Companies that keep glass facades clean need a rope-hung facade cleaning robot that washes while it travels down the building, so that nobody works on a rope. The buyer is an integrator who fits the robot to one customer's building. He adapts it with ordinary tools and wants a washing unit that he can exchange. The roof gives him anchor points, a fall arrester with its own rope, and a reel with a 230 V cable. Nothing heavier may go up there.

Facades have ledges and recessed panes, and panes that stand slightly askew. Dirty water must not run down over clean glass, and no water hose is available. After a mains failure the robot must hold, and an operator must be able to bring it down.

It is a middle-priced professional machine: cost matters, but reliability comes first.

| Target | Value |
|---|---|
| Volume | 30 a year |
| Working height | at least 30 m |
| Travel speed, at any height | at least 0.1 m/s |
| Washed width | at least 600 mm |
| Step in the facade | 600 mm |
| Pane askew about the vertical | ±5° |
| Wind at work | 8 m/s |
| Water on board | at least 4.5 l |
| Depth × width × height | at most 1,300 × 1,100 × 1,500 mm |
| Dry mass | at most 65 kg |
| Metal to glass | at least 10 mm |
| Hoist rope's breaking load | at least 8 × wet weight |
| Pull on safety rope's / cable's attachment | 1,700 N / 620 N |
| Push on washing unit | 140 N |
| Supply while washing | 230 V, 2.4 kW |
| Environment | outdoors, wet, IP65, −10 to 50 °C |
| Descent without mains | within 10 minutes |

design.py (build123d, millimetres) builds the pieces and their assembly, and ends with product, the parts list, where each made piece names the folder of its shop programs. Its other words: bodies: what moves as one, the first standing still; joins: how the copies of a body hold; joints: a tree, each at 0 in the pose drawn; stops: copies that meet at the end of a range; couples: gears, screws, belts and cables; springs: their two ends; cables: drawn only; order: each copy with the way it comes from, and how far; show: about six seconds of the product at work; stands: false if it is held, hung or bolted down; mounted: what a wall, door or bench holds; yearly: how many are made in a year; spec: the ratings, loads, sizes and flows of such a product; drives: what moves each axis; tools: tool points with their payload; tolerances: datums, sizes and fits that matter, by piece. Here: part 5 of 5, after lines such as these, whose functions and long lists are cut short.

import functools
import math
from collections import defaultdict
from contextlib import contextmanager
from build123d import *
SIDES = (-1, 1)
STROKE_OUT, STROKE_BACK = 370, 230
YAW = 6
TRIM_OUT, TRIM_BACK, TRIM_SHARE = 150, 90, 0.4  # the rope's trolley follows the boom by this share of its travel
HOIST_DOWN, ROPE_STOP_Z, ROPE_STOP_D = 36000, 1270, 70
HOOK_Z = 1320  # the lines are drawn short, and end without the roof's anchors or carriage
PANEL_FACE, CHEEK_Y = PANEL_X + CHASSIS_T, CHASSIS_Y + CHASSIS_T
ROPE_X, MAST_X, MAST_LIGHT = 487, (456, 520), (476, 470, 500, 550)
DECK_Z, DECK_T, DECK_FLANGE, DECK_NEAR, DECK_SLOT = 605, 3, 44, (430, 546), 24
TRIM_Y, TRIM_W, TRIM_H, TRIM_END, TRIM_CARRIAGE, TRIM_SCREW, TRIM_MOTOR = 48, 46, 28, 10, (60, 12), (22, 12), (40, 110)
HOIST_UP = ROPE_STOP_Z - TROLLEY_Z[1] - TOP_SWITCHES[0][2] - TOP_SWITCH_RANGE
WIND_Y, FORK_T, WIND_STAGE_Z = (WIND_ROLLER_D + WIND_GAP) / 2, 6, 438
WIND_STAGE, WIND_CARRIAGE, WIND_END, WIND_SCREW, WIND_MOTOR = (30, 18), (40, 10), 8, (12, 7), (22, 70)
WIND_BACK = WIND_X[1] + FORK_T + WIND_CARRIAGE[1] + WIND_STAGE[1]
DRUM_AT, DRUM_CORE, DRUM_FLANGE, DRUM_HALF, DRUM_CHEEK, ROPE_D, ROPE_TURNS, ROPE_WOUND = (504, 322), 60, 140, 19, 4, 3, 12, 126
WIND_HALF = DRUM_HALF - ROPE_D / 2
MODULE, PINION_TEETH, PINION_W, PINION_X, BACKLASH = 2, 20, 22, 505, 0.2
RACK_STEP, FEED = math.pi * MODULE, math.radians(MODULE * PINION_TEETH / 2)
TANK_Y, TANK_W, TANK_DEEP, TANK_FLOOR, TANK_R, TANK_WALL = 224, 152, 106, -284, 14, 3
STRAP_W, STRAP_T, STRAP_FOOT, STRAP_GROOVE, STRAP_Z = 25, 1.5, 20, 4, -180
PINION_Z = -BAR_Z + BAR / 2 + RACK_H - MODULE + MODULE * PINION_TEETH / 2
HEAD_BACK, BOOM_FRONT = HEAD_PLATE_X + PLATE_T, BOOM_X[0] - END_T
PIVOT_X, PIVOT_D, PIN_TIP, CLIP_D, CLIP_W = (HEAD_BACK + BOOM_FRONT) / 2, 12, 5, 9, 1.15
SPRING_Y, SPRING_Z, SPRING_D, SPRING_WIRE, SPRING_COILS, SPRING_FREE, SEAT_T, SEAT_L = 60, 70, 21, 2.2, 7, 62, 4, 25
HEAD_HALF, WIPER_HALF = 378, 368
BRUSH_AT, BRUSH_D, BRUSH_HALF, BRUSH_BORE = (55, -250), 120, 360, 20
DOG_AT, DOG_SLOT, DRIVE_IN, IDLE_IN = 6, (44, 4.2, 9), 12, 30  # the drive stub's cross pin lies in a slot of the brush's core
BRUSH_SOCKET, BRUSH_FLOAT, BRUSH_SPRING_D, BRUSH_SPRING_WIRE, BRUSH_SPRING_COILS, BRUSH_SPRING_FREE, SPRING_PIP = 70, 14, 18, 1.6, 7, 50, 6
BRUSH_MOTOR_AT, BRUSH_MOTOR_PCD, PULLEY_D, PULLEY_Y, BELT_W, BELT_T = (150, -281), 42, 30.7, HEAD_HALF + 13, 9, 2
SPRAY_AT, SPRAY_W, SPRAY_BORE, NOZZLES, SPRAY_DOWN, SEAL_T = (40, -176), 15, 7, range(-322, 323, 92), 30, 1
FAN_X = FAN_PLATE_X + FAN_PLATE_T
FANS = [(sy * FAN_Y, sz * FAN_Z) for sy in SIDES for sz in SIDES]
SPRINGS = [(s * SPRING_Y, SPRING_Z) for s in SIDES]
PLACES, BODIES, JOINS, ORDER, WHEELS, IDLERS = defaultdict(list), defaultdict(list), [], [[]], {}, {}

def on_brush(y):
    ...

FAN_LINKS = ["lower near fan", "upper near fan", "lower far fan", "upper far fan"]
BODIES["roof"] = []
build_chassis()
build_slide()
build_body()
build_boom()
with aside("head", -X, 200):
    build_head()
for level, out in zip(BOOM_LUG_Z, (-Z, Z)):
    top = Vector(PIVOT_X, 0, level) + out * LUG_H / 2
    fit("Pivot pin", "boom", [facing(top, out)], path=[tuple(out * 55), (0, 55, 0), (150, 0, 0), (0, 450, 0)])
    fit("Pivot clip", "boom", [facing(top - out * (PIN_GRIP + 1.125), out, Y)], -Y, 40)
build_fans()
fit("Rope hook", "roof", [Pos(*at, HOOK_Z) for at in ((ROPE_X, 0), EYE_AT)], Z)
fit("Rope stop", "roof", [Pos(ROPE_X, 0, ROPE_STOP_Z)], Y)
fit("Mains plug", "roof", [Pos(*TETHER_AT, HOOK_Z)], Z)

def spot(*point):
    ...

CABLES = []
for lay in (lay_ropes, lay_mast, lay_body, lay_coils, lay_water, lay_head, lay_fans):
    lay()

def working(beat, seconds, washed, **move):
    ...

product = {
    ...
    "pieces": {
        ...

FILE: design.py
        "Arm cap": {"bought": "push-in end cap for a 25 x 25 profile with a 5 mm core hole, UV-stable PA", "finish": "black plastic", "grams": 1.6},
        "Entry grommet": {"bought": "split EPDM membrane grommet for a 15 mm hole and 3 to 5 mm cable, IP66", "finish": "black rubber", "grams": 1.2},
        "Breather": {"bought": "push-in membrane vent in an EPDM body, IP67", "finish": "black rubber", "grams": 1},
        "Lead bush": {"bought": "EPDM cable grommet for an 8 mm hole", "finish": "black rubber", "grams": 0.2},
        "Earth stud": {"bought": "STUD M4x12", "finish": "stainless steel"},
        "Earth lug": {"bought": "serrated ring terminal M4, tinned", "finish": "steel", "grams": 0.4},
        "Earth nut": {"bought": "ISO10511 M4", "finish": "stainless steel"},
        "Shell standoff": {"bought": "STANDOFF M4x8", "finish": "stainless steel"},
        "Board standoff": {"bought": "STANDOFF M3x10", "finish": "stainless steel"},
        "Clinch nut M3": {"bought": "CLINCH M3", "finish": "stainless steel"},
        "Washer M4": {"bought": "ISO7089 M4", "finish": "stainless steel"},
        "Dowel 5x12": {"bought": "ISO2338 5x12", "finish": "stainless steel"},
        "Spring pin 4x40": {"bought": "slotted spring pin ISO 8752 4x40, stainless", "finish": "stainless steel", "grams": 2.5},
        "Pivot clip": {"bought": "DIN6799 9", "finish": "stainless steel"},
        "Circlip 18": {"bought": "circlip DIN 471 18 x 1.2, stainless", "finish": "stainless steel", "grams": 1.4},
        "Circlip 28": {"bought": "circlip DIN 472 28 x 1.2, stainless", "finish": "stainless steel", "grams": 1.8},
        "Circlip 46": {"bought": "circlip DIN 471 46 x 1.75, stainless", "finish": "stainless steel", "grams": 9},
        "Set screw M4x6, thread lock": {"bought": "ISO4026 M4x6", "finish": "stainless steel"},
        "Lock nut M5": {"bought": "ISO7040 M5", "finish": "stainless steel"},
        "Lock nut M8": {"bought": "ISO7040 M8", "finish": "stainless steel"},
        "Tapping screw": {"bought": "TAPPING 3.5x9.5", "finish": "stainless steel"},
        "Button screw M3x6, locking patch": {"bought": "ISO7380 M3x6", "finish": "stainless steel"},
        "Button screw M4x6, locking patch": {"bought": "ISO7380 M4x6", "finish": "stainless steel"},
        "Button screw M4x10, locking patch": {"bought": "ISO7380 M4x10", "finish": "stainless steel"},
        "Button screw M4x12, locking patch": {"bought": "ISO7380 M4x12", "finish": "stainless steel"},
        "Screw M3x8, thread lock": {"bought": "ISO4762 M3x8", "finish": "stainless steel"},
        "Screw M3x16, thread lock": {"bought": "ISO4762 M3x16", "finish": "stainless steel"},
        "Screw M3x35, thread lock": {"bought": "ISO4762 M3x35", "finish": "stainless steel"},
        "Screw M4x40, locking patch": {"bought": "ISO4762 M4x40", "finish": "stainless steel"},
        "Screw M4x20, locking patch": {"bought": "ISO4762 M4x20", "finish": "stainless steel"},
        "Screw M5x12, thread lock": {"bought": "ISO4762 M5x12", "finish": "stainless steel"},
        "Screw M5x16, thread lock": {"bought": "ISO4762 M5x16", "finish": "stainless steel"},
        "Screw M5x20, thread lock": {"bought": "ISO4762 M5x20", "finish": "stainless steel"},
        "Screw M5x25, thread lock": {"bought": "ISO4762 M5x25", "finish": "stainless steel"},
        "Screw M5x35, thread lock": {"bought": "ISO4762 M5x35", "finish": "stainless steel"},
        "Screw M5x45": {"bought": "ISO4762 M5x45", "finish": "stainless steel"},
        "Screw M6x16, thread lock": {"bought": "ISO4762 M6x16", "finish": "stainless steel"},
        "Screw M6x20, thread lock": {"bought": "ISO4762 M6x20", "finish": "stainless steel"},
        "Screw M8x20, thread lock": {"bought": "ISO4762 M8x20", "finish": "stainless steel"},
    },
    "bodies": dict(BODIES),
    "joins": JOINS,
    # The blocks are lined up on a guide tube, and their dowel holes are then reamed through the cheeks.
    "tolerances": {"together": [["Guide block", "Near chassis"], ["Guide block", "Far chassis"]]},
    "joints": [
        {"name": "hoist", "type": "cord", "on": "roof", "moves": "trolley", "at": spot(ROPE_X, 0, HOOK_Z), "axis": [0, 0, -1], "range": [-HOIST_UP, HOIST_DOWN]},
        {"name": "trim", "type": "slide", "on": "trolley", "moves": "body", "at": spot(ROPE_X, TRIM_Y, DECK_Z + TRIM_H), "axis": [1, 0, 0], "range": [-TRIM_BACK, TRIM_OUT]},
        {"name": "level wind", "type": "slide", "on": "body", "moves": "wind fork", "at": spot(WIND_BACK - WIND_STAGE[1], 0, WIND_STAGE_Z), "axis": [0, 1, 0], "range": [-WIND_HALF, WIND_HALF]},
        *[{"name": link, "type": "hinge", "on": on, "moves": link, "at": spot(at), "axis": list(axis)} for link, (on, at, axis) in IDLERS.items()],
        {"name": "drum", "type": "hinge", "on": "body", "moves": "drum", "at": spot(DRUM_AT[0], 0, DRUM_AT[1]), "axis": [0, 1, 0]},
        {"name": "slide", "type": "slide", "on": "body", "moves": "boom", "at": spot(PINION_X, 0, 0), "axis": [1, 0, 0], "range": [-STROKE_OUT, STROKE_BACK]},
        {"name": "pinion", "type": "hinge", "on": "body", "moves": "pinion", "at": spot(PINION_X, 0, PINION_Z), "axis": [0, 1, 0], "range": [-STROKE_BACK / FEED, STROKE_OUT / FEED]},
        {"name": "head yaw", "type": "hinge", "on": "boom", "moves": "head", "at": spot(PIVOT_X, 0, SPRING_Z), "axis": [0, 0, 1], "range": [-YAW, YAW]},
        {"name": "brush", "type": "hinge", "on": "head", "moves": "brush", "at": spot(BRUSH_AT[0], 0, BRUSH_AT[1]), "axis": [0, 1, 0]},
        {"name": "brush motor", "type": "hinge", "on": "head", "moves": "brush motor", "at": spot(BRUSH_MOTOR_AT[0], HEAD_HALF, BRUSH_MOTOR_AT[1]), "axis": [0, 1, 0]},
        *[{"name": link, "type": "hinge", "on": "head", "moves": link, "at": spot(at), "axis": [0, 1, 0]} for link, at in WHEELS.items()],
        *[{"name": link, "type": "hinge", "on": "boom", "moves": link, "at": spot(FAN_X, *fan), "axis": [1, 0, 0]} for fan, link in zip(FANS, FAN_LINKS)],
    ],
    "stops": [
        {"joint": "head yaw", "at": YAW, "between": ["Spring seat-1", "Spring seat-3"]},
        {"joint": "head yaw", "at": -YAW, "between": ["Spring seat-2", "Spring seat-4"]},
        *[{"joint": "trim", "at": end, "between": ["Trim carriage-1", "Trim stage-1"]} for end in (-TRIM_BACK, TRIM_OUT)],
        *[{"joint": "level wind", "at": s * WIND_HALF, "between": ["Wind carriage-1", "Wind stage-1"]} for s in SIDES],
    ],
    "springs": [{"copy": f"Yaw spring-{k + 1}", "from": ["head", spot(HEAD_BACK + SEAT_T, *at)], "to": ["boom", spot(BOOM_FRONT - SEAT_T, *at)]} for k, at in enumerate(SPRINGS)]
    + [{"copy": "Brush spring-1", "from": ["brush", spot(on_brush(IDLE_IN - BRUSH_HALF))], "to": ["brush", spot(on_brush(BRUSH_SOCKET - BRUSH_HALF))]}],
    "couples": [
        {"follows": "hoist", "drive": "drum", "ratio": math.radians(ROPE_WOUND / 2), "drum": "Drum-1"},  # on the outer layer; on the core it is a little over half of this
        {"follows": "slide", "drive": "pinion", "ratio": -FEED, "between": ["Rack-1", "Pinion shaft-1"]},
        {"follows": "brush", "drive": "brush motor", "between": ["Brush pulley-1", "Brush pulley-2"], "belt": "Brush belt-1"},
    ],
    # Hoist: the wet robot, 63 kg, asks 39 N m on the outer layer, and the brake holds 104. The servo stops if its torque tells slack rope.
    # Slide: 750 N, of which the bushes' friction takes about 300 with the boom fully out and the fans' thrust 110.
    # Trim: boom, head and fans weigh 27 kg. The trolley follows them, corrected by the tilt sensor, and keeps the rope over the centre of mass.
    #   At the ends of the stroke 6 N m are left with full tanks and 14 dry, or 1 and 2.3 degrees in free air. The rope pulls it aside with up to 220 N.
    #   Roll stays at 0.2 degrees from full to empty.
    # Level wind: it crosses the drum in twelve turns, against up to 42 N.
    "drives": [
        {"joint": "drum", "by": ["Hoist gearmotor-1", "Hoist gearmotor shaft-1"], "rated": 50, "peak": 100, "speed": 225, "brake": True},
        {"joint": "pinion", "by": ["Slide gearmotor-1", "Slide gearmotor shaft-1"], "rated": 15, "peak": 30, "speed": 600, "brake": True},
        {"joint": "trim", "by": ["Trim stage-1", "Trim carriage-1"], "rated": 340, "peak": 900, "speed": 200, "brake": True},
        {"joint": "level wind", "by": ["Wind stage-1", "Wind carriage-1"], "rated": 150, "peak": 250, "speed": 20},
        {"joint": "brush motor", "by": ["Brush gearmotor-1", "Brush gearmotor shaft-1"], "rated": 3, "peak": 6, "speed": 1800},
        *[{"joint": link, "by": [f"Fan motor-{k + 1}", f"Fan motor rotor-{k + 1}"], "rated": 0.6, "peak": 1.2, "speed": 36000} for k, link in enumerate(FAN_LINKS)],
    ],
    "tools": [{"on": name, "at": spot(PANEL_FACE + TANK_DEEP / 2, s * TANK_Y, STRAP_Z), "payload_kg": 5.5 / 2} for s, name in zip(SIDES, ("Dirty tank-1", "Clean tank-1"))],  # 5.5 litres, half in each tank
    # Rails: 230 V 11 A and earth come down the tether to the supply; 48 V 52 A goes by two 10 mm2 cores through the contactor to the fuse block;
    #   24 V 2 A comes from the converter, which has a 3 A fuse beside the supply, ahead of the contactor, and passes the buffer battery on its way to the board and, by the stop button, to the hoist;
    #   the controller board makes 5 V 0.3 A and 3.3 V 0.15 A. Washing draws 43 A; the supply then loses 85 W, through its heat sink in the open air.
    # Hoist servo (15 A fuse) and slide servo (10 A): driver, encoder and brake in the unit; a power cable from the fuse block, a CAN cable from the board.
    #   The chopper lies on the hoist's own plug, behind its fuse, and takes what the hoist gives back.
    # Level wind and trim stage: driver, encoder and the trim's brake in the unit; one lead for power (1.5 mm2) and CAN runs on from the hoist servo through both.
    # Fans (two pairs, 30 A each): thick rear coil, 4 x 4 mm2, to the fan bus; a speed controller and a lead to each motor; CAN by the thin rear coil.
    #   A pair draws 19 A at work and 22 A at the controllers' limit; the peak torque, 19 A in the windings, is there up to half speed.
    # Head (10 A): upper front coil to the head junction, CAN by the thin front coil; the junction feeds the brush motor, both pumps, the valve and two wall sensors.
    # Board: working top switch, home switch, two level switches, two ultrasonic probes, the shut-off valve, the camera and the radio modem (24 V and CAN), a cable each.
    # Stop button: its first contact is in series with the contactor's coil and the board's switch, and cuts 48 V from every drive; the second tells the board;
    #   the third cuts the battery's 24 V from the hoist's logic and brake, which else would stay lifted. All three brakes fall in.
    # Top switches: the working one goes to the board, which stops the hoist in 20 mm, or else drops the contactor. The final one trips 38 further on and 38 before the bumper;
    #   it opens the servo's limit input, which blocks hoisting only, so the robot can always be lowered off it.
    # Descent without 48 V: the battery keeps board, radio and the hoist's logic alive for 40 minutes. While the stop button is out and the console's key is held, the brake is lifted,
    #   and the servo lowers the robot as a generator: 0.1 m/s, 62 W into the chopper, 6 minutes for 36 m.
    # Water: both tanks are filled clean. What the pan catches is lifted to the dirty tank, settles below the link, and goes by the clean tank and the filter to the nozzles again.
    # The roof's stop button, the tether's reel and the safety rope's arrester are left out with the roof rig
    "cables": CABLES,
    "order": ORDER[0],
    "show": [
        working(1, 1.4, 0, drum=-340, pinion=-360),
        working(2, 1.2, 0, pinion=510, **{"head yaw": 3}),
        working(3, 1.4, 1, drum=-170),
        working(4, 0.8, 1, pinion=0, **{"head yaw": 0}),
        working(5, 1.4, 2, drum=0),
    ],
    "spec": {
        "grams": 50200, "size": [1145, 960, None], "volts": 230, "watts": 2400, "ip": 65, "use": "outdoor, wet", "celsius": [-10, 50],
        "work": [{"drive": "pinion", "by": "motor", "out": "slide", "travel": STROKE_OUT + STROKE_BACK, "newtons": 300, "rated": 15000}],
        "loads": [{"on": "Safety eye, thread lock-1", "newtons": 1700, "way": [0, 0, 1]}, {"on": "Tether eye-1", "newtons": 620, "way": [0, 0, 1]},
                  {"on": "Hood beam-1", "newtons": 140, "way": [1, 0, 0]}, {"in": "Spray bar-1", "bar": 4}],
        "flows": [{"of": "water", "bar": 4, "in": spot(SPRAY_AT[0], -HEAD_HALF + 20, SPRAY_AT[1]), "out": spot(SPRAY_AT[0], NOZZLES[-1], SPRAY_AT[1]), "bore": 5}],
    },
}
